**Background**

A maker of glazing equipment sells and hires to glass shops and façade contractors. Their heavy panes go indoors, where cranes cannot follow and a carrying gang gets hurt. They need a walk-behind vacuum glass lifter with which one person fetches a pane, drives it to the opening and sets it. About 200 will be built a year. Hire depots service them with ordinary tools.

**Goals**

- Carry 600 kg close in, and 400 kg at full reach with the glass at least 1.4 m ahead of the front wheels.
- Raise the pane's centre to 2.5 m with 600 kg and 3.0 m with 400 kg. A full raise takes at most 30 s.
- Take panes from a rack, or lying flat on trestles 0.5 m high. Set them upright, ahead or at either side.
- Turn a pane in its own plane, even if gripped 80 mm off centre. Adjust it sideways by 40 mm each way.
- Handle panes down to 1.75 x 1.25 m.
- Travel at 3.5 km/h unladen, and climb a 3 degree ramp with 600 kg close in and the pane kept low.
- Set 25 panes on one charge, each with 100 m of travel and a minute of powered lifting.

**Constraints**

- 24 V battery supply; at most 2.2 kW for lifting.
- Pass a 900 mm doorway with a pane alongside.
- Own mass at most 1,700 kg.
- Vacuum holding to EN 13155: twice the load at the warning level. On building sites this must also hold after one failure in the vacuum supply.
- Refuse an overload before the machine tips. A raised load must come down without power.
- Work in dust and light rain.

The designer's answer:

**What the two loads ask for**

The brief gives two loads at two distances, so I start with moments. With the pane facing forward, I expect the glass about 1.8 m ahead of the front axle at full reach. 400 kg there pulls with about 720 kg m about that axle. Something behind the axle must outweigh it with a margin.

Legs under the load would save ballast. But they would have to run some 1.8 m ahead of the axle, and there stand the rack, the trestles or the wall. So I balance the load: two front wheels, one driven and steered wheel 1,590 mm behind them, and the weight at the back. Three 50 mm slabs hang on each side of the column and rear beam. Each has about 0.164 m² of face and weighs 64 kg, so the six make 386 kg. Two 40 mm cores inside the column add to that. I estimate that the machine tips at about 1.45 times 400 kg at full reach, which a test must confirm.

**Boom, not mast**

A vertical mast reaches 3 m easily, but it still needs a separate arm to hold glass 1.4 m out. A telescopic boom on a column does both with one structure. Its pivot sits at x 1,380, z 1,290. The column leans back 12 degrees, which brings the pivot, and the load with it, 240 mm further back than the column's foot. The boom swings from 15 degrees down to 55 up and telescopes 780 mm.

The tilt pin then lies 2,603 mm from the pivot when out and 1,825 mm when in. At the top it stands at 3.49 m and 2.86 m, and an upright pane's centre is level with it.

The inner tube is 100 x 130 x 8, the outer 120 x 150 x 6. At the mouth, 400 kg at 1.86 m gives 7.3 kN m, and the head and tube add about 2.3. Over a section modulus of about 120,000 mm³ that is 80 MPa, easy for S355. The 4 mm gap between the tubes takes a 3 mm acetal pad, a shim of 0.8 mm and 0.2 mm of play. Other shims take up tube scatter and wear.

**Lifting and tilting**

About the pivot, 400 kg at 3.17 m makes 12.4 kN m and the boom and head about 5.8. 600 kg drawn in comes to nearly the same total. The ram's lever is 520 mm with the boom level, 494 at the bottom and 366 at the top. The worst rated force is just under 37 kN, at the bottom. At 160 bar a 50 mm bore gives only 31 kN; a 63 mm bore gives 49.9. Its 35 mm rod, treated as a bare strut 1,513 mm long, buckles at 67 kN.

The 6 L/min pump moves this ram at 32 mm/s, so its 581 mm take 18 s. At 160 bar that is 1.6 kW of oil, which suits a 2.2 kW motor. Hydraulics also let one pump serve lift, telescope, tilt and side shift through four hand levers.

For tilt, 600 kg facing forward hangs 0.57 m from the tilt pin: 3.4 kN m, and 3.9 with the head. The head must swing through 135 degrees, over which a ram acting straight on a lever would lose about 60 per cent of its torque at both ends. So a 70/30 ram works a rocker, and two links pull the head. Pulling at 160 bar, it gives 7.8 kN m with the head square to the boom, 5.7 at the upper end and 3.3 at the lower. At the lower end the pane hangs largely beneath the pin and needs at most 2.8, or 3.1 if gripped 80 mm off centre. That leaves little for friction in the pins, which has still to be worked out.

If the tilt ram stalls pushing near its upper end, each link carries 47 kN and reaches about 350 MPa, the yield point of S355; a stall when pulling gives about 290 MPa. The links hold the pane, so they are cut from S690 plate, which yields at nearly twice the higher stress.

**Holding and turning the glass**

At the warning level of -60 kPa, six cups sealing on a 145 mm radius press with 6 x 0.066 m² x 60 kPa = 23.8 kN. With friction of 0.5 they hold 11.9 kN of upright glass, twice 600 kg. Four larger cups could do the same, but half of four leaves two, and the pane can swing about the line between them. Half of six leaves a triangle, so each of two vacuum circuits feeds three alternate cups.

A bought worm slewing drive of 600 N m turns the frame. 600 kg held 80 mm off centre needs 471. The worm locks itself. Side turn is by hand about a 40 mm upright pin, with a ball lock pin at three places.

**Wheels, doorway and side work**

The front axle slides 50 mm each way on two 50 mm rods, pushed by a 40/25 ram. Moving the chassis on its axle spares the boom another joint. Rolling resistance of 2 per cent and a 3 degree ramp ask 1,526 N from 2,150 kg, or 236 N m at the 310 mm drive wheel. The hub drive is rated 150 and peaks at 450, so a short ramp is within it.

A pane at the side loads one front wheel. Two folding arms therefore carry castors out to the side. A castor that takes over 630 kg bends the 60 x 60 x 6 arm by about 230 MPa at its lock hole.

**How it is made**

At 200 a year I avoid dies and castings for the structure. It is laser- or plasma-cut S355 plate and sawn tube, welded and painted; only the two tilt links are S690, and they have no welds. Fits are kept out of the big weldment. The boom pivot is a turned spool screwed between the column plates, and the steering head is a small weldment, bored and then screwed up under the beam. After welding, the chassis needs only a few threads, cut through a jig. The boom's and the head's pivot pins are chromed 42CrMo4 in dry composite bushes, which need no greasing. Covers are 2 mm DC01, cut, bent or rolled.

Rams, wheels, slewing drive, pumps, valves and two 120 Ah batteries are bought.

**Lines, assembly and service**

Hoses loop round the boom pivot inside the tiller's sweep. Steel pipes take the tilt oil along the boom. Air and the slew cable run in coils that give for the telescope and the head. The control box has an overhanging roof and a gasketed lid, and its cables enter from below.

The chassis comes first, then axle, steering, ballast, arms and the units under the hood. The boom is pinned on next, then head, frame, cups and boxes. Four screws free the hood. Hex keys, spanners, circlip pliers and a hook spanner undo the screws, clips and nuts; worn bushes and bearings need a press or a puller.

**Check against the brief**

- Loads and reach: met by calculation; the glass stands 1.59 m ahead of the tyres. Stability to be tested.
- Height and time: met, 2.86 m and 3.49 m, in 18 s, or about 25 s when the tilt ram keeps the pane upright on the way.
- Flat panes: met; the glass face gets below 0.3 m with the boom partly out. A 600 kg pane must be drawn in before it is tilted up.
- Racks: on an upright pane the cups' centre gets down to 0.74 m with the boom right out, so the smallest pane, gripped in the middle, must stand at least 0.12 m up. How high are the buyer's racks?
- Side placing: missed along a wall that runs on past the machine. The glass reaches 300 mm from the middle line, but the hub caps reach 409 and a set castor stands 945 out, so they touch first. Reaching past the castor takes about 730 mm more and stronger castors and arms: does the buyer need this, or may the machine turn to face the wall? On a stand ahead of the wheels it works, with the castors set. On its wheels, with 600 kg aside at full height, I estimate it stands a cross slope of just 3 to 4 degrees. No switch senses the castors, so this rests on the operator. Switches must bar raising beyond a height still to be worked out until both castors are set, even with the pane ahead, as it turns by hand; that takes 2.1 m of floor.
- Off-centre turning: met, 600 N m.
- Side adjustment: met, 50 mm, if the drive wheel is turned across and follows. Left straight, it holds the tail, and the machine also yaws by up to 1.8 degrees.
- Smallest pane: met if gripped in the middle; the cups span 1.54 x 1.10 m. The 75 mm left above and below is 5 short of an 80 mm offset. Grown to 205 mm sealing radius, they would span 1.66 x 1.22 m and leave just 15 mm of glass above and below, too little to grip off centre. So they must also move at least 65 mm inward each way, and further if wet glass asks for larger ones.
- Speed: met, 4 km/h unladen. With a heavy or raised load it creeps at 0.25 m/s.
- Ramp: torque met at 236 N m; grip and motor heat to be tested.
- Charge: about 1.5 of a nominal 2.9 kWh. A lead battery gives less than that at the pump's 115 A; how much less must come from its discharge curve, and the whole is to be tested.
- Supply: met, 24 V and 2.2 kW.
- Doorway: met, 818 mm over the hub caps with the axle centred.
- Mass: the drawn parts add up to roughly 1,550 kg. That is 150 kg inside the limit, but oil, lines, the larger cups and any ballast for them come on top; to be added up again and weighed.
- Vacuum: twice the load isn't shown even for a centred pane: 11.9 kN against 11.8 leaves nothing to spare and rests on an assumed friction of 0.5, which must be measured. 600 kg gripped 80 mm off centre falls just short. Wet glass is to be tested. After one failure it is missed above 300 kg, so heavier panes need a sling on site. The cups must grow to at least 205 mm sealing radius, so that three hold 11.9 kN dry; what wet glass and an off-centre grip add has to be worked out from measured friction. So has a pane turned on end, whose weight passes beside the middle of the three. The heavier head cuts into the tipping margin.
- Overload: a measuring pin under the lift ram trips at 40 kN, about 480 kg at full reach against 580 for tipping. Facing forward, met by calculation, to be tested. With the pane aside, missed: the pin does not sense sideways tipping, and only the castors guard against it.
- Lowering without power: met, by a pull knob on the rear wall.
- Dust and rain: to be tested.

**Small cups, unwatched castors**

The larger cups and the castor switches aren't in the model that follows yet. It can't be released without both.

design.py (build123d, millimetres) builds the pieces and their assembly, and ends with product, the parts list, where each made piece names the folder of its shop programs. Part 1 of 5:

FILE: design.py
"""Walk-behind vacuum glass lifter, 600 kg, 24 V. x runs to the rear from the front axle, y to the far side, z up from the floor."""
import functools
import math

from build123d import *


FORE, AFT, NEAR, FAR, UP, DOWN = (-1, 0, 0), (1, 0, 0), (0, -1, 0), (0, 1, 0), (0, 0, 1), (0, 0, -1)
BASE, TOP = (Align.CENTER, Align.CENTER, Align.MIN), (Align.CENTER, Align.CENTER, Align.MAX)
PITCH = {3: 0.5, 4: 0.7, 5: 0.8, 6: 1, 8: 1.25, 10: 1.5, 12: 1.75, 16: 2, 20: 2.5, 24: 3}  # ISO coarse threads
CLEAR = {3: 3.4, 5: 5.5, 6: 6.6, 8: 9, 10: 11, 12: 13.5, 16: 17.5, 20: 22}  # ISO 273 medium
G18, G14 = (9.73, 0.907), (13.16, 1.337)  # ISO 228 pipe threads: diameter, pitch
S355, S235, DC01, C45, SHAFT = "structural steel S355", "mild steel S235", "steel DC01", "steel C45", "hardened shaft steel"
ALLOY, POM, CRMO, STAINLESS, FOAM = "aluminium 6061-T6", "acetal (POM)", "alloy steel 42CrMo4", "stainless steel 304", "foam"
PIN_PLAY, PIN_UNDER, WELD_PLAY, BUSH_GRIP = 0.3, 0.05, 0.4, 0.04  # a pin in a cut hole; a pin under size; a boss in its hole; a bush over size
KEY, KEY_DEPTH, SINK = (4, 10), 6, 2.24  # the spring pin that keys a pivot pin, and its depth in it; an ISO 10642 head in diameters
EDGE_BREAK = 0.4  # chamfer on the long cut edges that a hand meets

# Axes: (x, z)
WHEEL_R, DRIVE_R, STEER_X = 200, 155, 1590
PIVOT = (1380, 1290)
LIFT_FOOT, LIFT_HEAD = (845, 215), (860, 1280)
TELE_REAR, TELE_FRONT = (1225, 1362), (-785, 1362)
TILT, ROCKER, KNEE, CRANK, TRUNNION = (-1220, 1420), (-965, 1450), (-920, 1715), (-1230, 1555), (-320, 1675)
HEAD = (-1500, 1420)
TILLER = (1625, 762)
SHIFT, TELE_STROKE, LIFT_RANGE, TILT_RANGE, STEER_LOCK, TILLER_DROP = 50, 780, (-15, 55), (-100, 35), 90, 60

# Body
FLOOR_Z, FLOOR_T, BODY_X, BODY_Y = 120, 40, 180, 245
DECK = FLOOR_Z + FLOOR_T
FLOOR_CORNER_X, FLOOR_END_X = 1095, 1185
WALL_T, FRONT_WALL_T = 8, 20
WALL_BOLTS = [(780, 455), (878, 455)]
HOSE_SLOT_Y, HOSE_SLOT_Z, HOSE_SLOT = 140, 680, (136, 56, 15)
FRONT_SLOT_Y, FRONT_SLOT_Z, FRONT_SLOT = -90, 412, (90, 30, 10)
ISOLATOR_AT, ISOLATOR_D, ISOLATOR_BOLTS = (195, 608), 60, [(x, y) for x in (-27.5, 27.5) for y in (-27.5, 27.5)]  # (y, z)
LOWERING_AT, LOWERING_THREAD, LOWERING_PULL = (112, 608), 12, 15  # (y, z) of the emergency lowering knob
FOOT_LUG_T, FOOT_LUG_Y, FOOT_LUG_W = 20, 26, 120

# Column and rear beam
LEAN, COLUMN_R, COLUMN_Y, COLUMN_T, WEB_T = 12, 112, 59, 15, 12
WEB_W = 2 * (COLUMN_Y - COLUMN_T)
BEAM_END, BEAM_LOW, BEAM_TOP, BEAM_FLOOR_X = 1700, 348, 560, 1480
BEAM_FLOOR_Z = BEAM_LOW + WEB_T  # the head flange lies under it
ARCH = [(FLOOR_END_X, DECK), (1238, 200, 40), (1300, BEAM_LOW, 110)]
BEAM_CABLE_X, BEAM_CABLE_D = 1515, 30
WEIGHT_T, WEIGHT_SLABS, WEIGHT_STUDS, STUD_D = 50, 3, [(1315, 460), (1662, 460)], 30  # facing forward and right out, the machine tips at 1.45 x its 400 kg
WEIGHT_Y, STUD_SHORT = COLUMN_Y + WEIGHT_SLABS * WEIGHT_T, 2
CORE_T, CORE_TOP, CORE_END, CORE_GAP = 40, 1000, 1425, 14  # counterweight inside the column
BOSS_D, MAIN_PIN, MAIN_BUSH = 64, 40, (40, 44, 40)
SPOOL_D, SPOOL_SCREW_R, SPOOL_SCREWS = 110, 44, 3  # the pivot boss between the column plates
BOX_BOLTS = [(x, z) for x in (1246, 1334) for z in (950, 1030)]

# Hood and front cover
SKIN_T, HOOD_CREST, HOOD_R, HOOD_FRONT = 2, (1130, 770), 1770, 176
SHOULDER, SHOULDER_R, SKIRT_H = 58, 2400, 36
HOOD_SLOT_X, HOOD_SLOT_W = 745, 100
HOOD_SCREWS = [(214, 438), (1085, 693)]
COVER_LINE = [(BODY_X - 1, 443), (55, 443), (-150, 335), (-150, 242)]  # inner face
COVER_SCREWS = [(-112, 288), (122, 288)]

# Front axle
GUIDE_X, GUIDE_D, GUIDE_SPIGOT, GUIDE_BUSH, GUIDE_TAP = 70, 50, 42, (50, 55, 25), (20, 42)
GUIDE_TUBE_D, GUIDE_TUBE_BORE, GUIDE_TUBE_OUT = 65, 52, 8
GUIDE_WASHER_D, GUIDE_WASHER_T = 60, 12
CARRIER_Y, CARRIER_T, CARRIER_NOSE, CARRIER_LOW, CARRIER_TOP = 160, 25, -130, 140, 310
HUB_PLATE_Y, HUB_PLATE_T, SHIFT_Z, SHIFT_BOLT_X = 260, 25, 268, 42
BEARING = (35, 72, 18.25)  # 30207: bore, outside, width
JOURNAL_D, HOUSING_D, NECK_R = 34.98, 71.98, 31  # g6 for cones that slide on, N7 for pressed cups; the shoulder behind the outer ring
SEAL_D, SEAL_W, SPIGOT_D, LOCK_NUT = 45, 8, 50, (52, 9, 1.5)  # KM7: outside, height, pitch
HUB_Y, HUB_L, HUB_D, HUB_SEATS = 310, 85, 90, (28, 50)
HUB_FLANGE_D, HUB_FLANGE = 150, (31, 45)
# Front wheels: solid tyre 4.00-8
TYRE_W, TYRE_Y, RIM_R, RIM_LIP_R, DISC_T, TREAD_BLOCKS = 100, 355, 101, 118, 8, 26
WHEEL_BOLTS, WHEEL_BOLT_R, RIM_BOLT_R = 5, 62.5, 84

# Steering and tiller
HEAD_TUBE_D, HEAD_TUBE, HEAD_TUBE_SEATS, NUT_SLEEVE_L = 86, (346, BEAM_TOP), (378, 530), 14
HEAD_FLANGE_X, HEAD_SCREWS = 1490, [(x, y) for x in (-72, 72) for y in (-24, 24)]
FORK_T, FORK_TOP, FORK_HALF, FORK_Y = 20, 344, 95, 65
STOP_R, STOP_ANGLE = 56, 138  # steering stop
SPINDLE_D, SPINDLE_TOP = 32, 705
HEAD_BEARING, HEAD_JOURNAL_D = (50, 72, 15), 49.98  # 32910 at the spindle's foot, on a g6 journal
SPINDLE_FOOT_D, SPINDLE_FILLET, SPINDLE_BEVEL, SEAL_SLEEVE_L = 60, 3, 6, 12  # 450 N m at the wheel bends the journal by 83 MPa
DRIVE_W, MOTOR_D, DRIVE_BOLT_R, DRIVE_BOLTS = 100, 130, 78, 6
DRIVE_CABLE_D, CABLE_CLAMP, CABLE_CLAMP_Z, CABLE_SCREW_X = 20, (54, 26, 28), 252, 19
TILLER_HUB_D, TILLER_HUB_L, TILLER_BOLT_Z, TILLER_BOLT_D = 54, 45, 683, 10.2
TILLER_TUBE, TILLER_X, TILLER_Z = (40, 40, 3), 1735, (950, 1385)  # set back, a finger's room clear of the raised boom's tail
CRANK_T, TILLER_BRACKET_T, TILLER_BOSS_D, TILLER_BUSH = 6, 8, 28, (16, 18, 15)
STRUT_R, STRUT_ANGLE, STRUT_TOP, STRUT_PIN = 40, -35, (TILLER_X, 920), 10  # gas spring
STRUT_FOOT = (TILLER[0] + STRUT_R * math.cos(math.radians(STRUT_ANGLE)), TILLER[1] + STRUT_R * math.sin(math.radians(STRUT_ANGLE)))
STRUT_CLOSED, STRUT_STROKE = 150, 50
DEAD_MAN, DEAD_MAN_R, DEAD_MAN_ANGLE = (8, 1), 41, -96  # proximity switch M8 x 1 in the far bracket
GRIP_SCREW_Z = 1355

# Outriggers
RIGGER, RIGGER_Z, RIGGER_TAIL, RIGGER_L = (350, 300), 151, 40, 638
ARM = (60, 60, 6)  # square tube: width, height, wall; it bears the 630 kg of a castor that has taken over from its front wheel
RIGGER_PIN, LOCK_PIN, LOCK_R, RIGGER_LUG_T, RIGGER_STOP_D, RIGGER_BOSS_D = 25, 12, 60, 15, 16, 40
RIGGER_LUG_X, LUG_BACKER = (-60, 86), (40, 20)  # from the hinge; height and thickness of the bar behind the side wall
CASTOR_X, CASTOR_Z, CASTOR_R, CASTOR_W, CASTOR_AXLE, CASTOR_TURN = 645, 205, 50, 40, (32, 68), 25
CASTOR_PLATE, CASTOR_BOLT, CASTOR_BOSS_L = (70, 70, 6), 26, 84
CASTOR_STEM, CASTOR_WASHER, CASTOR_NUT, CASTOR_LOCK_NUT = (24, 100), (25, 44, 4), (36, 21.5), (36, 12)  # M24 levelling stem; nuts: across flats, height
CASTOR_SLOT_W, NUT_CHANNEL = 25, (36.5, 22, 11)  # the load nut's channel: width, depth, and how far it runs past the stem

# Boom
BOOM_Z, OUTER, INNER = 1510, (120, 150, 6), (100, 130, 8)
MOUTH_X, TAIL_X, TAIL_MITRE, TAIL_T = 25, 1500, 35, 6
INNER_X = (-850, 664)  # drawn right in, its tail stops 9 short of the tail plate
COLLAR_L, COLLAR_T, CHEEK_T, LUG_T = 75, 15, 15, 12
PAD_T, PAD_W, PAD_LIP, PAD_SCREW_Y, PAD_HOLE_D, KEEPER_T = 3, 76, 8, 20, 8, 3
SHIM_T, COLLAR_PROUD = 0.8, 1  # shims of 0.3 to 1.5 are picked to leave each pad 0.2 of play, and changed as it wears
TAIL_PAD_D, TAIL_PAD_PEG, TAIL_PAD_X = 75, 20, 624
LUG_WINDOW, LUG_WINDOW_AT, SLING_BAR, SLING_BAR_D = (120, 50), (830, 1502), (872, 1618), 30
PIPE_D, PIPE_WALL, PIPE_Y, PIPE_GAP, PIPE_X = 14, 2, -89, 50, (5, 1345)
PIPE_CLAMPS_X = (MOUTH_X - COLLAR_PROUD + COLLAR_L / 2, 1295)
LINE_CLAMPS, LINE_CLAMP_H, CLAMPED_LINES = [(PIPE_CLAMPS_X[1], BOOM_Z), (920, BOOM_Z), (-900, 1530)], 24, (-24, -13, 13)  # far side
BOOM_SWITCH, BOOM_SWITCH_AT, BOOM_SWITCH_BOLT = (64, 36, 20), (1380, 1410), 25  # inclination switch on the far cheek
LIFT_PIN, LINK_PIN, LIFT_EYE_W, LIFT_BUSH = 30, 25, 50, (30, 34, 25)
SMALL_CAP, LARGE_CAP = (45, 5, 8), (56, 8, 12)  # diameter, thickness, screw

# Nose and tilt linkage
NOSE_T, NOSE_TIP_R, ARM_R, NOSE_BACK, NOSE_SPACER = 12, 50, 37, -780, (-1118, 1438)
LEVER_T, LEVER_Y, ROCKER_R, LINK_T, LINK_W, LINK_BOW = 12, 15.5, (36, 26), 15, 62, 62
LINK_Y = LEVER_Y + LEVER_T + 0.3
TILT_BOSS_D, TILT_BUSH, LINK_BUSH = 50, (30, 34, 30), (25, 28, 15)
FACE_X, FACE_T, FACE_Z = -170, 15, (-68, 125)  # from the tilt pin

# Side turn and rotator
KNUCKLE_T, KNUCKLE_GAP, KNUCKLE_R, TONGUE_R, BACK_Y = 15, 44.5, 92, 62, 65
THRUST_WASHER, TONGUE_Z = (40.2, 60, 1.5), 42
SWIVEL_HALF = KNUCKLE_GAP - THRUST_WASHER[2] - 0.4
INDEX_R, INDEX_PIN, INDEX_HOLE, INDEX_GRIP, INDEX_TRAVEL = 72, 16, 16.5, 120, 138
BACK_PLATE, SLEW_BOLTS = (230, 210), [(x, z) for x in (-45, 45) for z in (-80, 80)]
SLEW_Y, SLEW_H, SLEW_D, SLEW_RING_D, SLEW_BORE, RING_BOLT_R, RING_BOLTS = BACK_Y + KNUCKLE_T, 70, 215, 170, 70, 67, 6
UNION_D, UNION_FLATS, UNION_BOLT_X, UNION_PILOT, UNION_FLOAT = 44, 36, 14, (14, 5), 1  # the stator's pilot; the rotor's play all round
DOWEL, DOWELS = (10, 20), [(s * RING_BOLT_R, 0) for s in (-1, 1)]  # a round and a diamond pin locate the slewing drive on the back plate, and the frame on the drive
DOWEL_D, DOWEL_SEAT = 10.01, 9.98  # m6, pressed into a seat that is reamed P7
DIAMOND_D, DIAMOND_H, DIAMOND_LAND, DIAMOND_W = 9.9, 11, 3, 7  # the diamond pin's head, which takes up 0.2 each way in the pins' distance
DIAMOND_SHANK, DIAMOND_SEAT = (6.01, 9), 5.98  # m6 in P7
SLEW_CLAMP, SLEW_CLAMP_X, SLEW_CLAMP_LINE = (15, 32, 16), 24, 9  # the motor cable's clamp on the back plate's top edge

# Cup frame
BAR = (50, 50, 4)  # square tube: width, height, wall
FRAME_PLATE, FRAME_T = (410, 376), 10
FRAME_Y = SLEW_Y + SLEW_H + FRAME_T + BAR[0] / 2
RAIL, RAIL_Z, POST_X, CUP_X, CUP_Z, BAR_END = (50, 60, 4), 158, 440, 620, 400, 480
FLANGE, FLANGE_T, U_BOLT_Z, U_BOLT_Y, BAR_CAP_T = (84, 118), 8, 45, 30.2, 3
MANIFOLD_X, MANIFOLD_BOLT_Z, MANIFOLD_PITCH = 185, 40, 22
SLEEVE_D, SLEEVE_L, STEM_D, STEM_L, STEM_SINK, CUP_TRAVEL = 34, 70, 16, 70, (25, 12), 12
CUP_R, CUP_FACE_Y, CUP_WEB, CUP_DISC_D, CUP_DISC_TOP, CUP_BOSS = 150, 290, (14, 18), 165, 30, (26, 48)
CUP_CORE_D, CUP_CORE_T, CUP_BOLT_R, CUP_BOLTS = 220, 10, 58, 3
CUP_LAND_R, CUP_LEDGE, CUP_CHANNELS, WEB_SQUEEZE, LIP_SQUEEZE, CUP_TAP = 68, 20, 6, 1, 2, (12, 22)
CUP_SPRING, CUP_SPRING_FREE = (32, 2.5, 30), 42  # outside, wire, fitted length
PANE, PANE_X = (2330, 1140, 10), -1430

# Boxes on the column
BOX_L, BOX_D, BOX_Z, BOX_T, BOX_LIP = 332, 168, (800, 1100), 3, 24
VALVE_BOX_X, CONTROL_BOX_X = 1321, 1256
LID_GAP, EAVE, GASKET_T, GASKET_W, GASKET_OPENING = 1, 8, 4, 12, (258, 270, 6)  # the control box's roof stands out over its lid
LID_SCREWS = [(x, z) for x in (-152, 152) for z in (-132, 0, 132)]
VALVE_X, VALVE_Z, VALVE_D, SPOOL_PITCH, LEVER_AT, LEVER_THROW = 1290, (930, 1050), 103, 44, (-140, 1070), 18.5
HOSE_CLAMP_Y, HOSE_CLAMP_Z, CLAMPED_HOSES = -140, (835, 975), (-36, -18, 18, 36)
GAUGES = [(108, 1055), (180, 1055)]  # (y, z)
CONTROLS = {"hold lamp": (98, 1000), "alarm lamp": (143, 1000), "overload lamp": (188, 1000), "grip": (98, 952), "battery": (143, 952), "release": (188, 952),
            "stop": (105, 895), "key": (178, 903)}  # the second release button is on the box's other end
INLET_AT, INLET_CUT, INLET_SCREW_X, EARTH_AT = (172, 850), (27.5, 32, 2), 20, (140, 822)  # IEC 60320 C14 inlet and earth stud
CLINCH = {5: (6.4, 8.7, 2), 6: (8.7, 11, 4)}  # self-clinching nuts: hole, body, height
GLAND_AT, GLAND = (1310, 182), (16, 1.5)  # (x, y) in the control box's floor
BOARD, BOARD_AT, BOARD_HOLES, BOARD_LIFT = (240, 120, 1.6), (1250, 880), [(x, y) for x in (-114, -38, 38, 114) for y in (-55, 55)], 10
TERMINALS = {name: (27 * (k - (len(names) - 1) / 2), y)  # keyed headers on the board
             for y, names in ((43, ("supply", "near pump", "far pump", "release valves", "contactor", "load pin", "valve bank", "traction")),
                              (-43, ("near switch", "far switch", "near alarm", "far alarm", "lamps", "stop chain", "grip switch", "boom switch"))) for k, name in enumerate(names)}
BOX_SLOT, BOX_SLOT_Y = (220, 40, 6), 140

# Under the hood
BATTERY, BATTERY_X, POST_Y = (175, 410, 225), (313, 493), 165
STRAP_X, STRAP_W, STRAP_T = (213, 593), 60, 6
UNITS_X, UNIT_BOLT = (268, 358, 448, 538), 36
BRANCH_X, FUSE_X, CONTACTOR_X, SLEW_CONTROL_X = UNITS_X
PACK_X, PACK_Z, PACK_BOLTS = 685, 265, [(-41, 18), (41, 18)]
PUMP_AT, PUMP_BOLTS = (830, 160), [(-36, 0), (36, 0)]
TANK_AT, TANK_D, TANK_WALL, TANK_H, TANK_FOOT, TANK_FOOT_T, TANK_LID_T = (945, 165), 110, 3, 200, 130, 6, 12
TANK_BOLTS, TANK_PORT_R = [(-54, 54), (54, 54)], 32

# Cylinders: bore, rod, tube, rear pin to the gland's face, closed length, stroke, bush, widths of the two eyes
LIFT_CYLINDER = (63, 35, 76, 835, 925, 600, LIFT_BUSH, LIFT_EYE_W, OUTER[0] - 1)
TELE_CYLINDER = (50, 30, 60, 1075, TELE_REAR[0] - TELE_FRONT[0] - TELE_STROKE, TELE_STROKE, LINK_BUSH, OUTER[0] - 1, INNER[0] - 1)
TILT_CYLINDER = (70, 30, 80, 470, 510, 310, LINK_BUSH, INNER[0] - 1, 2 * LEVER_Y - 0.6)
# Their ports: along the barrel, out from its axis
LIFT_PORTS, TELE_PORTS, TILT_PORTS, SHIFT_PORTS = [(190, 62), (770, 46)], [(85, 66), (1010, 36)], [(20, 64), (400, 64)], [(40, 33), (185, 33)]
ELBOW_H, ELBOW_L = 22, 45
PILOT_PIPE = (8, 9, 52)  # between the tilt ram's two load valves: diameter, off the middle, out from the axis
LOWERING_ANCHOR = (225, 48, 40)  # where the pull cable ends on the lift ram's valve


def lean(z, off=0):
    """x at height z on the column's centre line, or on a line parallel to it."""
    return PIVOT[0] + (z - PIVOT[1]) * math.tan(math.radians(LEAN)) + off / math.cos(math.radians(LEAN))


def rel(point, datum):
    return (point[0] - datum[0], point[1] - datum[1], *point[2:])


def polar(r, angle):
    return (r * math.cos(math.radians(angle)), r * math.sin(math.radians(angle)))


def outline(*corners, datum=(0, 0)):
    """Adds a polygon to the open sketch; a third number rounds that corner."""
    corners = [rel(c, datum) for c in corners]
    Polygon(*[c[:2] for c in corners], align=None)
    for x, y, r in (c for c in corners if len(c) > 2):
        fillet(vertices().sort_by_distance((x, y, 0))[0], r)


def holes(d, *places, datum=(0, 0)):
    with Locations(*[rel(p, datum) for p in places]):
        Circle(d / 2, mode=Mode.SUBTRACT)


def keyed_holes(d, *places, turn=0, datum=(0, 0)):
    """Holes for pivot pins, each with a notch for the pin's key."""
    reach = d / 2 + KEY[1] - KEY_DEPTH + 1
    holes(d + PIN_PLAY, *places, datum=datum)
    with Locations(*[Pos(rel(p, datum)) * Rot(0, 0, turn) * Pos(reach / 2, 0) for p in places]):
        Rectangle(reach, KEY[0] + PIN_PLAY, mode=Mode.SUBTRACT)


def ring_of(r, count, start=0):
    return [polar(r, start + 360 * k / count) for k in range(count)]


def at(point, way=UP, across=None):
    """A place whose z axis points that way."""
    return Plane(origin=point, z_dir=way, x_dir=across or (FAR if abs(way[0]) > 0.9 else AFT)).location


@functools.cache
def tapped(d, depth):
    """A blind tapped hole under z = 0, with its deeper core hole and the drill's point."""
    core, floor = (d - PITCH[d]) / 2, -depth - 3 * PITCH[d]
    with BuildPart() as hole:
        with BuildSketch(Plane.XZ):
            outline((0, 0), (d / 2, 0), (d / 2, -depth), (core, -depth), (core, floor), (0, floor - 0.6 * core))
        revolve(axis=Axis.Z)
    return hole.part


def tap(d, depth, *places):
    hole = tapped(d, depth)
    with Locations(*places):
        add(hole, mode=Mode.SUBTRACT)


def bore(d, *places):
    """Drills right through, along each place's z axis."""
    with Locations(*places):
        Cylinder(d / 2, 400, mode=Mode.SUBTRACT)


def countersink(screw, *places):
    """Seats for ISO 10642 heads, under each place."""
    with Locations(*places):
        CounterSinkHole(CLEAR[screw] / 2, SINK * screw / 2, counter_sink_angle=90)


def rod(d, length, *places, mode=Mode.ADD):
    """A round that starts at each place and runs along its z axis."""
    with Locations(*places):
        Cylinder(d / 2, length, align=BASE, mode=mode)


def block(x, y, z, mode=Mode.ADD):
    with Locations((sum(x) / 2, sum(y) / 2, sum(z) / 2)):
        Box(x[1] - x[0], y[1] - y[0], z[1] - z[0], mode=mode)


def rims():
    """The outline's edges on both faces of the open plate."""
    return ShapeList(edge for face in faces().filter_by(Plane.XY) for edge in face.outer_wire().edges())


def hollow_section(w, h, wall):
    RectangleRounded(w, h, 1.5 * wall)
    RectangleRounded(w - 2 * wall, h - 2 * wall, 0.5 * wall, mode=Mode.SUBTRACT)


def turned(*profile):
    """Revolves a half section (radius, z) in the open part."""
    with BuildSketch(Plane.XZ) as half:
        outline(*profile)
    revolve(half.sketch, axis=Axis.Z)


# ---------------------------------------------------------------- chassis
BODY_BACK = -COLUMN_R - WALL_T  # the rear wall's front face, off the column's centre line
FLOOR_M8 = [(x, 0) for x in STRAP_X] + [(TANK_AT[0] + x, s * (TANK_AT[1] - y)) for s in (-1, 1) for x, y in TANK_BOLTS]
FLOOR_M6 = [(PUMP_AT[0] + x, s * PUMP_AT[1] + y) for s in (-1, 1) for x, y in PUMP_BOLTS]
FLOOR_THROUGH = [(PACK_X + x, y) for x, y in PACK_BOLTS]


def make_floor_plate():
    half = [(BODY_X, BODY_Y), (FLOOR_CORNER_X, BODY_Y, 30), (FLOOR_END_X, WEIGHT_Y, 30)]
    with BuildPart() as plate:
        with BuildSketch():
            outline(*[(c[0], -c[1], *c[2:]) for c in half], *half[::-1])
            holes(CLEAR[10], *FLOOR_THROUGH)
        extrude(amount=FLOOR_T)
        chamfer(rims(), EDGE_BREAK)
        tap(8, 20, *[(x, y, FLOOR_T) for x, y in FLOOR_M8])
        tap(6, 16, *[(x, y, FLOOR_T) for x, y in FLOOR_M6])
    return plate.part


def make_side_wall():
    with BuildPart() as wall:
        with BuildSketch():
            outline((BODY_X, DECK), (lean(DECK, BODY_BACK), DECK), (lean(HOOD_CREST[1], BODY_BACK), HOOD_CREST[1]), (BODY_X, HOOD_CREST[1]))
            with Locations((HOOD_CREST[0], HOOD_CREST[1] - SHOULDER - 4 - HOOD_R)):
                Circle(HOOD_R, mode=Mode.INTERSECT)
            holes(6, *HOOD_SCREWS)
            holes(CLEAR[8], *WALL_BOLTS)
        extrude(amount=WALL_T)
    return wall.part


def make_front_wall():
    y, top = BODY_Y - WALL_T, 490
    with BuildPart() as wall:
        with BuildSketch():
            outline((-y, DECK), (y, DECK), (y, top - 51), (y - 51, top), (51 - y, top), (-y, top - 51), datum=(0, DECK))
            with Locations((FRONT_SLOT_Y, FRONT_SLOT_Z - DECK)):
                RectangleRounded(*FRONT_SLOT, mode=Mode.SUBTRACT)
        extrude(amount=FRONT_WALL_T)
    return wall.part


SLANT = 1 / math.cos(math.radians(LEAN))
HOSE_SLOTS = [(s * HOSE_SLOT_Y, round((HOSE_SLOT_Z - DECK) * SLANT)) for s in (-1, 1)]
ISOLATOR_HOLE, LOWERING_HOLE = ((-y, round((z - DECK) * SLANT)) for y, z in (ISOLATOR_AT, LOWERING_AT))


def make_rear_wall():
    top = round((HOOD_CREST[1] + SKIN_T - DECK) * SLANT)
    with BuildPart() as wall:
        with BuildSketch():
            outline((-BODY_Y, 0), (BODY_Y, 0), (BODY_Y, top - SHOULDER), (BODY_Y - SHOULDER, top), (SHOULDER - BODY_Y, top), (-BODY_Y, top - SHOULDER))
            with Locations(*HOSE_SLOTS):
                RectangleRounded(*HOSE_SLOT, mode=Mode.SUBTRACT)
            with Locations(ISOLATOR_HOLE):
                holes(ISOLATOR_D, (0, 0))
                holes(5, *ISOLATOR_BOLTS)
            holes(LOWERING_THREAD, LOWERING_HOLE)
        extrude(amount=WALL_T)
        chamfer(rims().sort_by(Axis.Y)[2:], EDGE_BREAK)  # all but the welded foot
    return wall.part


SPOOL_HOLES = ring_of(SPOOL_SCREW_R, SPOOL_SCREWS, 90)


def make_column_plate():
    """Column and rear beam in one; origin at the boom pivot. Countersunk on both faces, it serves on either side."""
    shoulder, low, high = polar(COLUMN_R, -LEAN), BEAM_FLOOR_Z + WEB_T, BEAM_TOP - WEB_T
    with BuildPart() as plate:
        with BuildSketch():
            outline((lean(DECK, -COLUMN_R), DECK), *ARCH, (BEAM_FLOOR_X, BEAM_LOW), (BEAM_FLOOR_X, low), (BEAM_END, low), (BEAM_END, high), (lean(high, COLUMN_R), high),
                    (PIVOT[0] + shoulder[0], PIVOT[1] + shoulder[1]), (PIVOT[0] - shoulder[0], PIVOT[1] - shoulder[1]), datum=PIVOT)
            Circle(COLUMN_R)
            holes(BOSS_D + PIN_PLAY, (0, 0))
            holes(STUD_D + PIN_PLAY, *WEIGHT_STUDS, datum=PIVOT)
            holes(8, *BOX_BOLTS, datum=PIVOT)
        extrude(amount=COLUMN_T)
        countersink(8, *[at((*p, z), way) for p in SPOOL_HOLES for z, way in ((COLUMN_T, UP), (0, DOWN))])
    return plate.part


def make_column_core():
    """Welded to a column plate's inner face; origin at the front stud."""
    inside, low, high = COLUMN_R - WEB_T - CORE_GAP, DECK + CORE_GAP, BEAM_TOP - WEB_T - CORE_GAP
    with BuildPart() as slab:
        with BuildSketch():
            outline((lean(low, -inside), low, 10), (FLOOR_END_X, low + 5), *[(x - CORE_GAP, z + CORE_GAP, r) for x, z, r in ARCH[1:]], (CORE_END, BEAM_LOW + CORE_GAP, 10), (CORE_END, high, 10),
                    (lean(high, inside), high, 10), (lean(CORE_TOP, inside), CORE_TOP, 10), (lean(CORE_TOP, -inside), CORE_TOP, 10), datum=WEIGHT_STUDS[0])
            holes(2 * STUD_D, (0, 0))
        extrude(amount=CORE_T)
    return slab.part


def strip(length, width, thickness, *drilled):
    """A plain plate from x = 0, with holes (x, diameter) on its middle line."""
    with BuildPart() as plate:
        with BuildSketch():
            Rectangle(length, width, align=(Align.MIN, Align.CENTER))
            for x, d in drilled:
                holes(d, (x, 0))
        extrude(amount=thickness)
    return plate.part


FRONT_WEB_L, REAR_WEB_L, BEAM_TOP_X = 1140, 725, 1340


def make_front_web():
    return strip(FRONT_WEB_L, WEB_W, WEB_T)


def make_rear_web():
    return strip(REAR_WEB_L, WEB_W, WEB_T)


def beam_deck(start, opening, *drilled):
    """A level plate of the rear beam, about the steering axis. Each of drilled: a diameter and its places."""
    with BuildPart() as plate:
        with BuildSketch():
            outline((start, -COLUMN_Y), (BEAM_END, -COLUMN_Y), (BEAM_END, COLUMN_Y), (start, COLUMN_Y), datum=(STEER_X, 0))
            holes(opening, (0, 0))
            for d, *places in drilled:
                holes(d, *places)
        extrude(amount=WEB_T)
    return plate.part


def make_beam_top():
    return beam_deck(BEAM_TOP_X, HEAD_TUBE_D + 1, (BEAM_CABLE_D, (BEAM_CABLE_X - STEER_X, 0)))


def make_beam_floor():
    """Its opening clears the head flange's weld and the steering stop's tip."""
    return beam_deck(BEAM_FLOOR_X, HEAD_TUBE_D + 12, (10, *HEAD_SCREWS), (20, polar(STOP_R, STOP_ANGLE)))


def make_head_flange():
    """With the head tube it is a small weldment, bored on the mill and then screwed up under the beam."""
    with BuildPart() as flange:
        add(beam_deck(HEAD_FLANGE_X, HEAD_TUBE_D + WELD_PLAY, (12, polar(STOP_R, STOP_ANGLE))))
        countersink(10, *[at((*p, 0), DOWN) for p in HEAD_SCREWS])
    return flange.part


def make_beam_end():
    return strip(BEAM_TOP - BEAM_FLOOR_Z - 2 * WEB_T, WEB_W, WEB_T)


def boss(outside, seat, length, weld=0):
    """A welded-in boss, bored in line afterwards. weld: the chamfer for a seam that is dressed flush."""
    lead = 1 if outside > 40 else 0.5
    with BuildPart() as part:
        Cylinder(outside / 2, length, align=BASE)
        chamfer(part.edges().filter_by(GeomType.CIRCLE), weld or lead)
        Cylinder(seat / 2, length, align=BASE, mode=Mode.SUBTRACT)
        chamfer(part.edges().filter_by(GeomType.CIRCLE).group_by(SortBy.RADIUS)[0], lead)
    return part.part


def make_pivot_boss():
    """Finished on the lathe and not welded: it is set between the column plates with a spigot in each, and screwed. Origin in its middle."""
    seat, spigot, r, shoulder, end = MAIN_BUSH[1] / 2, BOSS_D / 2, SPOOL_D / 2, WEB_W / 2, COLUMN_Y + 0.5
    half = [(r, shoulder - 1), (r - 1, shoulder), (spigot, shoulder), (spigot, end - 1), (spigot - 1, end), (seat + 1, end), (seat, end - 1)]
    with BuildPart() as spool:
        turned(*half, *[(x, -z) for x, z in half[::-1]])
        tap(8, 18, *[at((*p, s * shoulder), (0, 0, s)) for p in SPOOL_HOLES for s in (-1, 1)])
    return spool.part


def make_head_tube():
    r, seat, neck = HEAD_TUBE_D / 2, HOUSING_D / 2, NECK_R
    low, high = (z - HEAD_TUBE[0] for z in HEAD_TUBE_SEATS)
    end = HEAD_TUBE[1] - HEAD_TUBE[0]
    with BuildPart() as tube:
        turned((seat + 1, 0), (r - 1, 0), (r, 1), (r, end - 1), (r - 1, end), (seat + 1, end), (seat, end - 1), (seat, high), (neck, high), (neck, low), (seat, low), (seat, 1))
    return tube.part


def make_foot_lug():
    rise = LIFT_FOOT[1] - DECK
    with BuildPart() as lug:
        with BuildSketch():
            outline((-FOOT_LUG_W / 2, -rise), (FOOT_LUG_W / 2, -rise), (26, 36, 25), (-26, 36, 25))
            keyed_holes(LIFT_PIN, (0, 0))
        extrude(amount=FOOT_LUG_T)
    return lug.part


def make_counterweight():
    """One of the slabs on each side; origin at the front stud."""
    low = DECK + 12  # clear of the column's weld
    with BuildPart() as slab:
        with BuildSketch():
            outline((lean(low, 8 - COLUMN_R), low, 10), (FLOOR_END_X + 16, low), *ARCH[1:], (BEAM_END, BEAM_LOW, 10), (BEAM_END, BEAM_TOP, 10),
                    (lean(BEAM_TOP, 8 - COLUMN_R), BEAM_TOP, 15), datum=WEIGHT_STUDS[0])
            holes(STUD_D + 0.5, *WEIGHT_STUDS, datum=WEIGHT_STUDS[0])
        extrude(amount=WEIGHT_T)
    return slab.part


# ---------------------------------------------------------------- hood and covers
def hood_plan():
    """The hood's extent from the side, about its crest."""
    low, high = 300, 900
    outline((HOOD_FRONT, low), (lean(low, BODY_BACK - 1), low), (lean(high, BODY_BACK - 1), high), (HOOD_FRONT, high), datum=HOOD_CREST)


def hood_drums():
    """Axes of the rolled inner faces: top, near shoulder, far shoulder. Each plane's x axis points away from the hood."""
    shoulders = []
    for s in (-1, 1):
        out = Vector(0, s, 1).normalized()
        shoulders.append(Plane(Vector(0, s * BODY_Y, -SHOULDER) - out * SHOULDER_R, -out, (0, 1, -s)))
    return Plane((0, 0, -HOOD_R), DOWN, FAR), *shoulders


@functools.cache
def hood_faces():
    """The inner faces of the top and of the two shoulders, which meet edge to edge."""
    with BuildPart() as room:
        with BuildSketch(Plane.XZ):
            hood_plan()
        extrude(amount=BODY_Y, both=True)
        for plane, r in zip(hood_drums(), (HOOD_R, SHOULDER_R, SHOULDER_R)):
            with Locations(plane):
                Cylinder(r, 2000, mode=Mode.INTERSECT)
    near, top, far = room.faces().filter_by(GeomType.CYLINDER).sort_by(Axis.Y)
    return top, near, far


def hood_slot():
    """The lift ram's way through the top; its round end stands square to the sheet."""
    slope = math.degrees(math.asin((HOOD_SLOT_X - HOOD_CREST[0]) / HOOD_R))
    with BuildPart() as slot:
        with BuildSketch(Pos(0, 0, -HOOD_R) * Rot(0, slope, 0) * Pos(0, 0, HOOD_R)):
            RectangleRounded(600, HOOD_SLOT_W, 30, align=(Align.MIN, Align.CENTER))
        extrude(amount=100, both=True)
    return slot.part


def rolled(face):
    with BuildPart() as sheet:
        thicken(face, SKIN_T)
    return sheet.part


def make_hood_top():
    with BuildPart() as top:
        thicken(hood_faces()[0], SKIN_T)
        add(hood_slot(), mode=Mode.SUBTRACT)
        skins = top.faces().sort_by(SortBy.AREA)[-2:]
        chamfer(skins.edges().sort_by(SortBy.LENGTH)[:-4], EDGE_BREAK)  # all but the seams to the shoulders
    return top.part


def make_near_shoulder():
    return rolled(hood_faces()[1])


def make_far_shoulder():
    return rolled(hood_faces()[2])


def make_hood_skirt():
    high = SHOULDER_R * math.sqrt(2)  # the shoulder's slanted cut
    with BuildPart() as skirt:
        with BuildSketch():
            hood_plan()
            with Locations((0, -SHOULDER - high)):
                Ellipse(SHOULDER_R, high, mode=Mode.INTERSECT)
            with Locations((0, -SHOULDER - SKIRT_H - high)):
                Ellipse(SHOULDER_R, high, mode=Mode.SUBTRACT)
            holes(CLEAR[6], *HOOD_SCREWS, datum=HOOD_CREST)
        extrude(amount=SKIN_T)
        seam = rims().filter_by(GeomType.ELLIPSE).group_by(lambda edge: edge.arc_center.Y)[-1]
        chamfer(rims() - seam, EDGE_BREAK)
    return skirt.part


COVER_Y, COVER_BEND_R = CARRIER_Y + CARRIER_T, 3


def folded_section(line, radius, thickness):
    """The section of a folded sheet. line is its inner face, and turns left."""
    points = [Vector(p) for p in line]
    ways = [(b - a).normalized() for a, b in zip(points, points[1:])]
    outs = [Vector(w.Y, -w.X) for w in ways]
    outer = [p + (m + n) * (thickness / (1 + m.dot(n))) for p, m, n in zip(points, outs[:1] + outs, outs + outs[-1:])]
    with BuildSketch() as section:
        outline(line[0], *[(*p, radius) for p in line[1:-1]], line[-1],
                (outer[-1].X, outer[-1].Y), *[(p.X, p.Y, radius + thickness) for p in outer[-2:0:-1]], (outer[0].X, outer[0].Y))
    return section.sketch


def make_front_cover():
    with BuildPart() as cover:
        with BuildSketch():
            add(folded_section(COVER_LINE, COVER_BEND_R, SKIN_T))
        extrude(amount=2 * COVER_Y)
        ends = cover.faces().sort_by(Axis.X)[-1], cover.faces().sort_by(Axis.Y)[0]  # its sides are welded
        chamfer([edge for end in ends for edge in end.edges().filter_by(Axis.Z)], EDGE_BREAK)
    return cover.part


def make_cover_side():
    low = COVER_LINE[-1][1]
    with BuildPart() as cheek:
        with BuildSketch():
            outline(COVER_LINE[0], *[(*c, COVER_BEND_R) for c in COVER_LINE[1:-1]], COVER_LINE[-1], (COVER_LINE[0][0], low))
            with Locations((0, low)):
                SlotCenterToCenter(2 * (SHIFT_Z - low), 34, rotation=90, mode=Mode.SUBTRACT)
            holes(CLEAR[6], *COVER_SCREWS)
        extrude(amount=SKIN_T)
        chamfer(rims().group_by(Axis.Y)[0] + rims().group_by(Axis.X)[-1], EDGE_BREAK)  # the lower and the rear edge
    return cheek.part


BOX_H, BOX_BEND_R = BOX_Z[1] - BOX_Z[0], 3
BOX_LINE = [(s * (BOX_L / 2 - x), y) for s, ends in ((-1, 1), (1, -1)) for x, y in [(BOX_LIP, BOX_D - BOX_T), (BOX_T, BOX_D - BOX_T), (BOX_T, BOX_T)][::ends]]


def box_shell(sign, centre, aft_holes, fore_holes=(), back_holes=()):
    """Back, both ends and the lid's lips in one strip. y = 0 lies on the column; sign is 1 on its far side."""
    with BuildPart() as shell:
        with BuildSketch():
            add(folded_section(BOX_LINE, BOX_BEND_R, BOX_T))
        extrude(amount=BOX_H)
        for x, z, d in [(x, z, CLEAR[8]) for x, z in BOX_BOLTS] + list(back_holes):
            rod(d, BOX_T, at((sign * (x - centre), 0, z - BOX_Z[0]), FAR), mode=Mode.SUBTRACT)
        for end, drilled in ((sign, aft_holes), (-sign, fore_holes)):
            for y, z, d in drilled:
                rod(d, BOX_T, at((end * (BOX_L / 2 - BOX_T), abs(y) - COLUMN_Y, z - BOX_Z[0]), (end, 0, 0)), mode=Mode.SUBTRACT)
        rod(CLINCH[5][0], BOX_T, *[at((x, BOX_D, BOX_H / 2 + z), NEAR) for x, z in LID_SCREWS], mode=Mode.SUBTRACT)
    return shell.part


def make_valve_box():
    with BuildPart() as box:
        add(box_shell(-1, VALVE_BOX_X, [(HOSE_CLAMP_Y, z, CLINCH[6][0]) for z in HOSE_CLAMP_Z]))
        chamfer(rims(), EDGE_BREAK)
    return box.part


def make_control_box():
    y, z = INLET_AT
    panel = [*[(*p, 13.5) for p in GAUGES], *[(*p, 22.3) for p in CONTROLS.values()], (*EARTH_AT, 5), *[(y + s * INLET_SCREW_X, z, 3) for s in (-1, 1)]]  # 22.3: IEC 60947-5-1 panel hole
    with BuildPart() as box:
        add(box_shell(1, CONTROL_BOX_X, panel, [(*CONTROLS["release"], 22.3)], [(BOARD_AT[0] + x, BOARD_AT[1] + z, 4.2) for x, z in BOARD_HOLES]))
        with BuildSketch(Plane.YZ.offset(BOX_L / 2)):
            with Locations((y - COLUMN_Y, z - BOX_Z[0])):
                RectangleRounded(*INLET_CUT)
        extrude(amount=-BOX_T, mode=Mode.SUBTRACT)
    return box.part


def make_box_lid():
    with BuildPart() as lid:
        with BuildSketch():
            RectangleRounded(BOX_L, BOX_H - 2 * LID_GAP, 3)
            holes(CLEAR[5], *LID_SCREWS)
        extrude(amount=BOX_T)
        chamfer(rims(), EDGE_BREAK)
    return lid.part


def box_end(slots=(), size=None):
    with BuildPart() as end:
        with BuildSketch():
            with Locations((0, BOX_D / 2)):
                RectangleRounded(BOX_L - 2 * BOX_T, BOX_D - 2 * BOX_T, BOX_BEND_R + 0.5)
            if slots:
                with Locations(*slots):
                    RectangleRounded(*size, mode=Mode.SUBTRACT)
        extrude(amount=BOX_T)
    return end.part


SPOOLS_X = [VALVE_X + (k - 1.5) * SPOOL_PITCH for k in range(4)]


def make_valve_box_top():
    return box_end([(VALVE_BOX_X - x, -LEVER_AT[0] - COLUMN_Y) for x in SPOOLS_X], (20, 30, 4))


def make_control_box_top():
    """A roof: it lies on the shell, and sheds rain clear of the lid."""
    with BuildPart() as roof:
        with BuildSketch():
            RectangleRounded(BOX_L, BOX_D + BOX_T + EAVE, BOX_BEND_R + BOX_T, align=(Align.CENTER, Align.MIN))
        extrude(amount=BOX_T)
        chamfer(rims(), EDGE_BREAK)
    return roof.part


def make_seal_frame():
    """Seam-welded behind the control box's lips, from floor to roof: an unbroken seat for the gasket. Origin in the lid's middle."""
    with BuildPart() as frame:
        with BuildSketch():
            with Locations((0, BOX_T / 2)):
                Rectangle(BOX_L - 2 * BOX_LIP + 2 * BOX_T, BOX_H - BOX_T)
            RectangleRounded(*GASKET_OPENING, mode=Mode.SUBTRACT)
        extrude(amount=BOX_T)
    return frame.part


def make_lid_gasket():
    """Closed-cell EPDM sponge, drawn free. The lid seats on the box's lips, which sets the squeeze."""
    wide, high, corner = GASKET_OPENING
    with BuildPart() as gasket:
        with BuildSketch():
            RectangleRounded(wide + 2 * GASKET_W, high + 2 * GASKET_W, corner)
            RectangleRounded(*GASKET_OPENING, mode=Mode.SUBTRACT)
        extrude(amount=GASKET_T)
    return gasket.part


def make_control_box_floor():
    with BuildPart() as floor:
        add(box_end([(0, BOX_SLOT_Y - COLUMN_Y)], BOX_SLOT))
        bore(GLAND[0] + 0.3, rel(GLAND_AT, (CONTROL_BOX_X, COLUMN_Y)))
    return floor.part


# ---------------------------------------------------------------- front axle
def make_axle_carrier():
    with BuildPart() as plate:
        with BuildSketch():
            outline((CARRIER_NOSE, CARRIER_LOW, 40), (BODY_X, CARRIER_LOW), (BODY_X, CARRIER_TOP + 50), (100, CARRIER_TOP, 60), (CARRIER_NOSE, CARRIER_TOP, 12), datum=(0, WHEEL_R))
            holes(GUIDE_TUBE_D + PIN_PLAY, (-GUIDE_X, 0), (GUIDE_X, 0))
            holes(30, (0, SHIFT_Z - WHEEL_R))
            holes(10, *[(s * SHIFT_BOLT_X, SHIFT_Z - WHEEL_R) for s in (-1, 1)])
            holes(6, *COVER_SCREWS, datum=(0, WHEEL_R))
        extrude(amount=CARRIER_T)
        chamfer(rims(), EDGE_BREAK)
    return plate.part


GUIDE_GROOVE_Y = CARRIER_Y + CARRIER_T + 0.5
GUIDE_TUBE_END = GUIDE_GROOVE_Y + GUIDE_TUBE_OUT


def make_guide_tube():
    """Keeps a guide rod's two bushes in line. It lies between circlips in the carriers' cut holes, and finds its own place there. Origin in its middle."""
    r, bore_r, seat, end = GUIDE_TUBE_D / 2, GUIDE_TUBE_BORE / 2, GUIDE_BUSH[1] / 2, GUIDE_TUBE_END
    groove, outer = CIRCLIPS[GUIDE_TUBE_D][0] / 2, GUIDE_GROOVE_Y + CIRCLIPS[GUIDE_TUBE_D][1] + 0.15
    half = [(r, GUIDE_GROOVE_Y), (groove, GUIDE_GROOVE_Y), (groove, outer), (r, outer), (r, end - 1), (r - 1, end), (seat + 1, end), (seat, end - 1),
            (seat, end - GUIDE_BUSH[2] - 1), (bore_r, end - GUIDE_BUSH[2] - 1)]
    with BuildPart() as tube:
        turned(*half, *[(x, -z) for x, z in half[::-1]])
    return tube.part


def make_guide_rod():
    r, spigot, end = GUIDE_D / 2 - PIN_UNDER / 2, GUIDE_SPIGOT / 2 - PIN_UNDER / 2, HUB_PLATE_Y + HUB_PLATE_T - 1
    half = [(spigot - 1, end), (spigot, end - 1), (spigot, HUB_PLATE_Y), (r - 0.5, HUB_PLATE_Y), (r, HUB_PLATE_Y - 2)]
    with BuildPart() as guide:
        turned((0, end), *half, *[(x, -z) for x, z in half[::-1]], (0, -end))
        tap(*GUIDE_TAP, at((0, 0, end)), at((0, 0, -end), DOWN))
    return guide.part


def make_guide_washer():
    """Spans the hub plate's bore, clear of the rod's end, and clamps the plate on the rod's shoulder."""
    with BuildPart() as washer:
        with BuildSketch():
            Circle(GUIDE_WASHER_D / 2)
            holes(CLEAR[GUIDE_TAP[0]], (0, 0))
        extrude(amount=GUIDE_WASHER_T)
    return washer.part


def make_hub_plate():
    with BuildPart() as plate:
        with BuildSketch():
            outline((-GUIDE_X - 42, -44, 35), (GUIDE_X + 42, -44, 35), (GUIDE_X + 42, 30, 30), (25, 96, 25), (-25, 96, 25), (-GUIDE_X - 42, 30, 30))
            holes(GUIDE_SPIGOT, (-GUIDE_X, 0), (GUIDE_X, 0))
            holes(SPIGOT_D + WELD_PLAY, (0, 0))
            holes(CLEAR[16], (0, SHIFT_Z - WHEEL_R))
        extrude(amount=HUB_PLATE_T)
    return plate.part


def nut_thread(nut):
    """From a journal's end over its relief to the end of the M35 x 1.5 thread, whose crests the cones slide over."""
    seat, root = JOURNAL_D / 2, BEARING[0] / 2 - 1.2
    return [(seat, nut - 4), (root, nut - 4), (root, nut - 1), (seat, nut - 1), (seat, nut + LOCK_NUT[1] + 1), (root, nut + LOCK_NUT[1] + 2.2)]


STUB_SHOULDER = HUB_Y + HUB_SEATS[0] - BEARING[2] - HUB_PLATE_Y
STUB_NUT = HUB_Y + HUB_SEATS[1] + BEARING[2] - HUB_PLATE_Y


def make_stub_axle():
    r, land, steps = SPIGOT_D / 2, SEAL_D / 2, nut_thread(STUB_NUT)
    with BuildPart() as stub:
        turned((0, 0), (r - 2, 0), (r, 2), (r, HUB_PLATE_T + 12), (land, HUB_PLATE_T + 18), (land, STUB_SHOULDER - 1), (land - 1, STUB_SHOULDER), (JOURNAL_D / 2, STUB_SHOULDER),
               *steps, (0, steps[-1][1]))
    return stub.part


def make_wheel_hub():
    r, seat, neck, flange = HUB_D / 2, HOUSING_D / 2, NECK_R, HUB_FLANGE_D / 2
    with BuildPart() as hub:
        turned((seat + 1, 0), (r - 1, 0), (r, 1), (r, HUB_FLANGE[0]), (flange - 1, HUB_FLANGE[0]), (flange, HUB_FLANGE[0] + 1), (flange, HUB_FLANGE[1] - 1),
               (flange - 1, HUB_FLANGE[1]), (r, HUB_FLANGE[1]), (r, HUB_L - 2), (r - 2, HUB_L), (seat + 1, HUB_L), (seat, HUB_L - 1),
               (seat, HUB_SEATS[1]), (neck, HUB_SEATS[1]), (neck, HUB_SEATS[0]), (seat, HUB_SEATS[0]), (seat, 1))
        bore(12, *ring_of(WHEEL_BOLT_R, WHEEL_BOLTS, 90))
    return hub.part

# ---------------------------------------------------------------- steering and tiller
def make_fork_crown():
    with BuildPart() as crown:
        with BuildSketch():
            outline((-FORK_HALF, -FORK_Y), (FORK_HALF, -FORK_Y), (FORK_HALF, 20, 30), (45, 92, 40), (-45, 92, 40), (-FORK_HALF, 20, 30))
            holes(SPINDLE_FOOT_D + WELD_PLAY, (0, 0))
            SlotArc(Edge.make_circle(STOP_R, start_angle=STOP_ANGLE - STEER_LOCK, end_angle=STOP_ANGLE + STEER_LOCK), 18.6, mode=Mode.SUBTRACT)
        extrude(amount=FORK_T)
    return crown.part


def make_fork_leg():
    with BuildPart() as leg:
        with BuildSketch():
            Rectangle(2 * FORK_HALF, FORK_TOP - DRIVE_R, align=(Align.CENTER, Align.MIN))
            Circle(FORK_HALF)
            holes(MOTOR_D + 0.5, (0, 0))
            holes(CLEAR[10], *ring_of(DRIVE_BOLT_R, DRIVE_BOLTS))
            holes(6, *[(s * CABLE_SCREW_X, CABLE_CLAMP_Z - DRIVE_R) for s in (-1, 1)])
        extrude(amount=FORK_T)
    return leg.part


SPINDLE_Z = FORK_TOP - FORK_T
SPINDLE_NUT = HEAD_TUBE_SEATS[1] + BEARING[2] + NUT_SLEEVE_L - SPINDLE_Z
SEAL_SLEEVE_Z = HEAD_TUBE_SEATS[0] - HEAD_BEARING[2] - SEAL_SLEEVE_L


def make_spindle():
    """Welded into the crown from both sides. Its lower journal starts in a wide fillet, and tapers to the upper one as the moment falls."""
    r, seat, top, end = SPINDLE_FOOT_D / 2, HEAD_JOURNAL_D / 2, (SPINDLE_D - PIN_UNDER) / 2, SPINDLE_TOP - SPINDLE_Z
    shoulder, steps = SEAL_SLEEVE_Z - SPINDLE_Z, nut_thread(SPINDLE_NUT)
    low, high = (z - SPINDLE_Z for z in HEAD_TUBE_SEATS)
    with BuildPart() as spindle:
        turned((0, 0), (r - SPINDLE_BEVEL, 0), (r, SPINDLE_BEVEL), (r, shoulder), (seat, shoulder, SPINDLE_FILLET), (seat, low + 10), (JOURNAL_D / 2, high - 10),
               *steps[:-1], (top, steps[-1][1] + 0.3), (top, end - 1), (top - 1, end), (0, end))
        bore(TILLER_BOLT_D, at((0, 0, TILLER_BOLT_Z - SPINDLE_Z), FAR))
    return spindle.part


def make_seal_sleeve():
    """The bottom seal's land. It bridges the spindle's fillet, and carries the lower cone."""
    r, inside, relief, end = SPINDLE_FOOT_D / 2, (HEAD_BEARING[0] + 0.1) / 2, SPINDLE_FILLET, SEAL_SLEEVE_L
    with BuildPart() as sleeve:
        turned((inside + relief, 0), (r - 0.3, 0), (r, 0.3), (r, end - 1), (r - 1, end), (inside + 0.5, end), (inside, end - 0.5), (inside, relief))
    return sleeve.part


def make_nut_sleeve():
    """The top seal's land. It lifts the bearing nut above the beam, where a hook spanner reaches it."""
    with BuildPart() as sleeve:
        Cylinder(SEAL_D / 2, NUT_SLEEVE_L, align=BASE)
        Cylinder((BEARING[0] + 0.1) / 2, NUT_SLEEVE_L, align=BASE, mode=Mode.SUBTRACT)
        chamfer(sleeve.edges().filter_by(GeomType.CIRCLE), 0.5)
    return sleeve.part


def make_tiller_hub():
    with BuildPart() as hub:
        add(boss(TILLER_HUB_D, SPINDLE_D, TILLER_HUB_L))
        bore(TILLER_BOLT_D, at((0, 0, TILLER_BOLT_Z - SPINDLE_TOP + TILLER_HUB_L), FAR))
    return hub.part


def make_tiller_bracket():
    with BuildPart() as plate:
        with BuildSketch():
            outline((1553, 662, 8), (1618, 662, 30), (1682, 732, 18), (1634, 798, 22), (1588, 735, 40), (1553, 718, 8), datum=TILLER)
            holes(TILLER_BUSH[0] + PIN_PLAY, (0, 0))
            holes(STRUT_PIN + 0.2, STRUT_FOOT, datum=TILLER)
            holes(CLEAR[10], (STEER_X, TILLER_BOLT_Z), datum=TILLER)
            holes(DEAD_MAN[0], polar(DEAD_MAN_R, DEAD_MAN_ANGLE))
        extrude(amount=TILLER_BRACKET_T)
    return plate.part


def make_tiller_crank():
    """Its notch stops the tiller on the gas spring's lower pin, upright and right down. Its nose covers the dead-man switch from 8 to 54 degrees."""
    front, back = (TILLER_X + s * TILLER_TUBE[0] / 2 - TILLER[0] for s in (-1, 1))
    top = TILLER_Z[0] + 60 - TILLER[1]
    with BuildPart() as crank:
        with BuildSketch():
            outline((-34, -8, 20), (0, -32, 3), (2, -48, 3), (22, -44, 20), (34, -31), (31, -5), (back, 118, 50), (back, top, 4), (front, top, 4), (front, 132, 30))
            SlotArc(Edge.make_circle(STRUT_R, start_angle=STRUT_ANGLE, end_angle=STRUT_ANGLE + TILLER_DROP), STRUT_PIN + 0.1, mode=Mode.SUBTRACT)
            holes(TILLER_BOSS_D + WELD_PLAY, (0, 0))
            holes(STRUT_PIN + 0.2, STRUT_TOP, datum=TILLER)
        extrude(amount=CRANK_T)
        chamfer(rims(), EDGE_BREAK)
    return crank.part


def make_tiller_boss():
    return boss(TILLER_BOSS_D, TILLER_BUSH[1], TILLER_HUB_D - 1)


def box_tube(section, length, *drilled):
    """A sawn hollow section along z, with cross holes (z, diameter, direction)."""
    with BuildPart() as tube:
        with BuildSketch():
            hollow_section(*section)
        extrude(amount=length)
        for z, d, way in drilled:
            bore(d, at((0, 0, z), way))
    return tube.part


def make_tiller_tube():
    return box_tube(TILLER_TUBE, TILLER_Z[1] - TILLER_Z[0], (GRIP_SCREW_Z - TILLER_Z[0], CLEAR[6], FAR))


# ---------------------------------------------------------------- outriggers
RIGGER_STOP = -(ARM[0] + RIGGER_STOP_D) / 2  # from the hinge, both ways


def rigger_lug(root):
    """Origin at the hinge; the body lies toward +y."""
    fore, aft = RIGGER_LUG_X
    with BuildPart() as lug:
        with BuildSketch():
            outline((fore, root), (fore, -56, 14), (-12, -82, 14), (24, -82, 14), (aft, -20, 18), (aft, root))
            holes(RIGGER_PIN + PIN_PLAY, (0, 0))
            holes(LOCK_PIN + 0.5, (LOCK_R, 0), (0, -LOCK_R))
            holes(RIGGER_STOP_D + WELD_PLAY, (RIGGER_STOP, RIGGER_STOP))
        extrude(amount=RIGGER_LUG_T)
    return lug.part


def make_upper_lug():
    return rigger_lug(RIGGER[1] - BODY_Y)


def make_lower_lug():
    return rigger_lug(RIGGER[1] - BODY_Y + 50)


def make_lug_backer():
    """Stands on the floor plate behind the side wall, and takes the upper lug's thrust."""
    return strip(RIGGER_LUG_X[1] - RIGGER_LUG_X[0], *LUG_BACKER)


RIGGER_SPAN = ARM[1] + 2 + 2 * RIGGER_LUG_T  # over both lugs


def round_bar(d, length):
    with BuildPart() as bar:
        Cylinder(d / 2, length, align=BASE)
    return bar.part


def make_rigger_stop():
    return round_bar(RIGGER_STOP_D, RIGGER_SPAN)
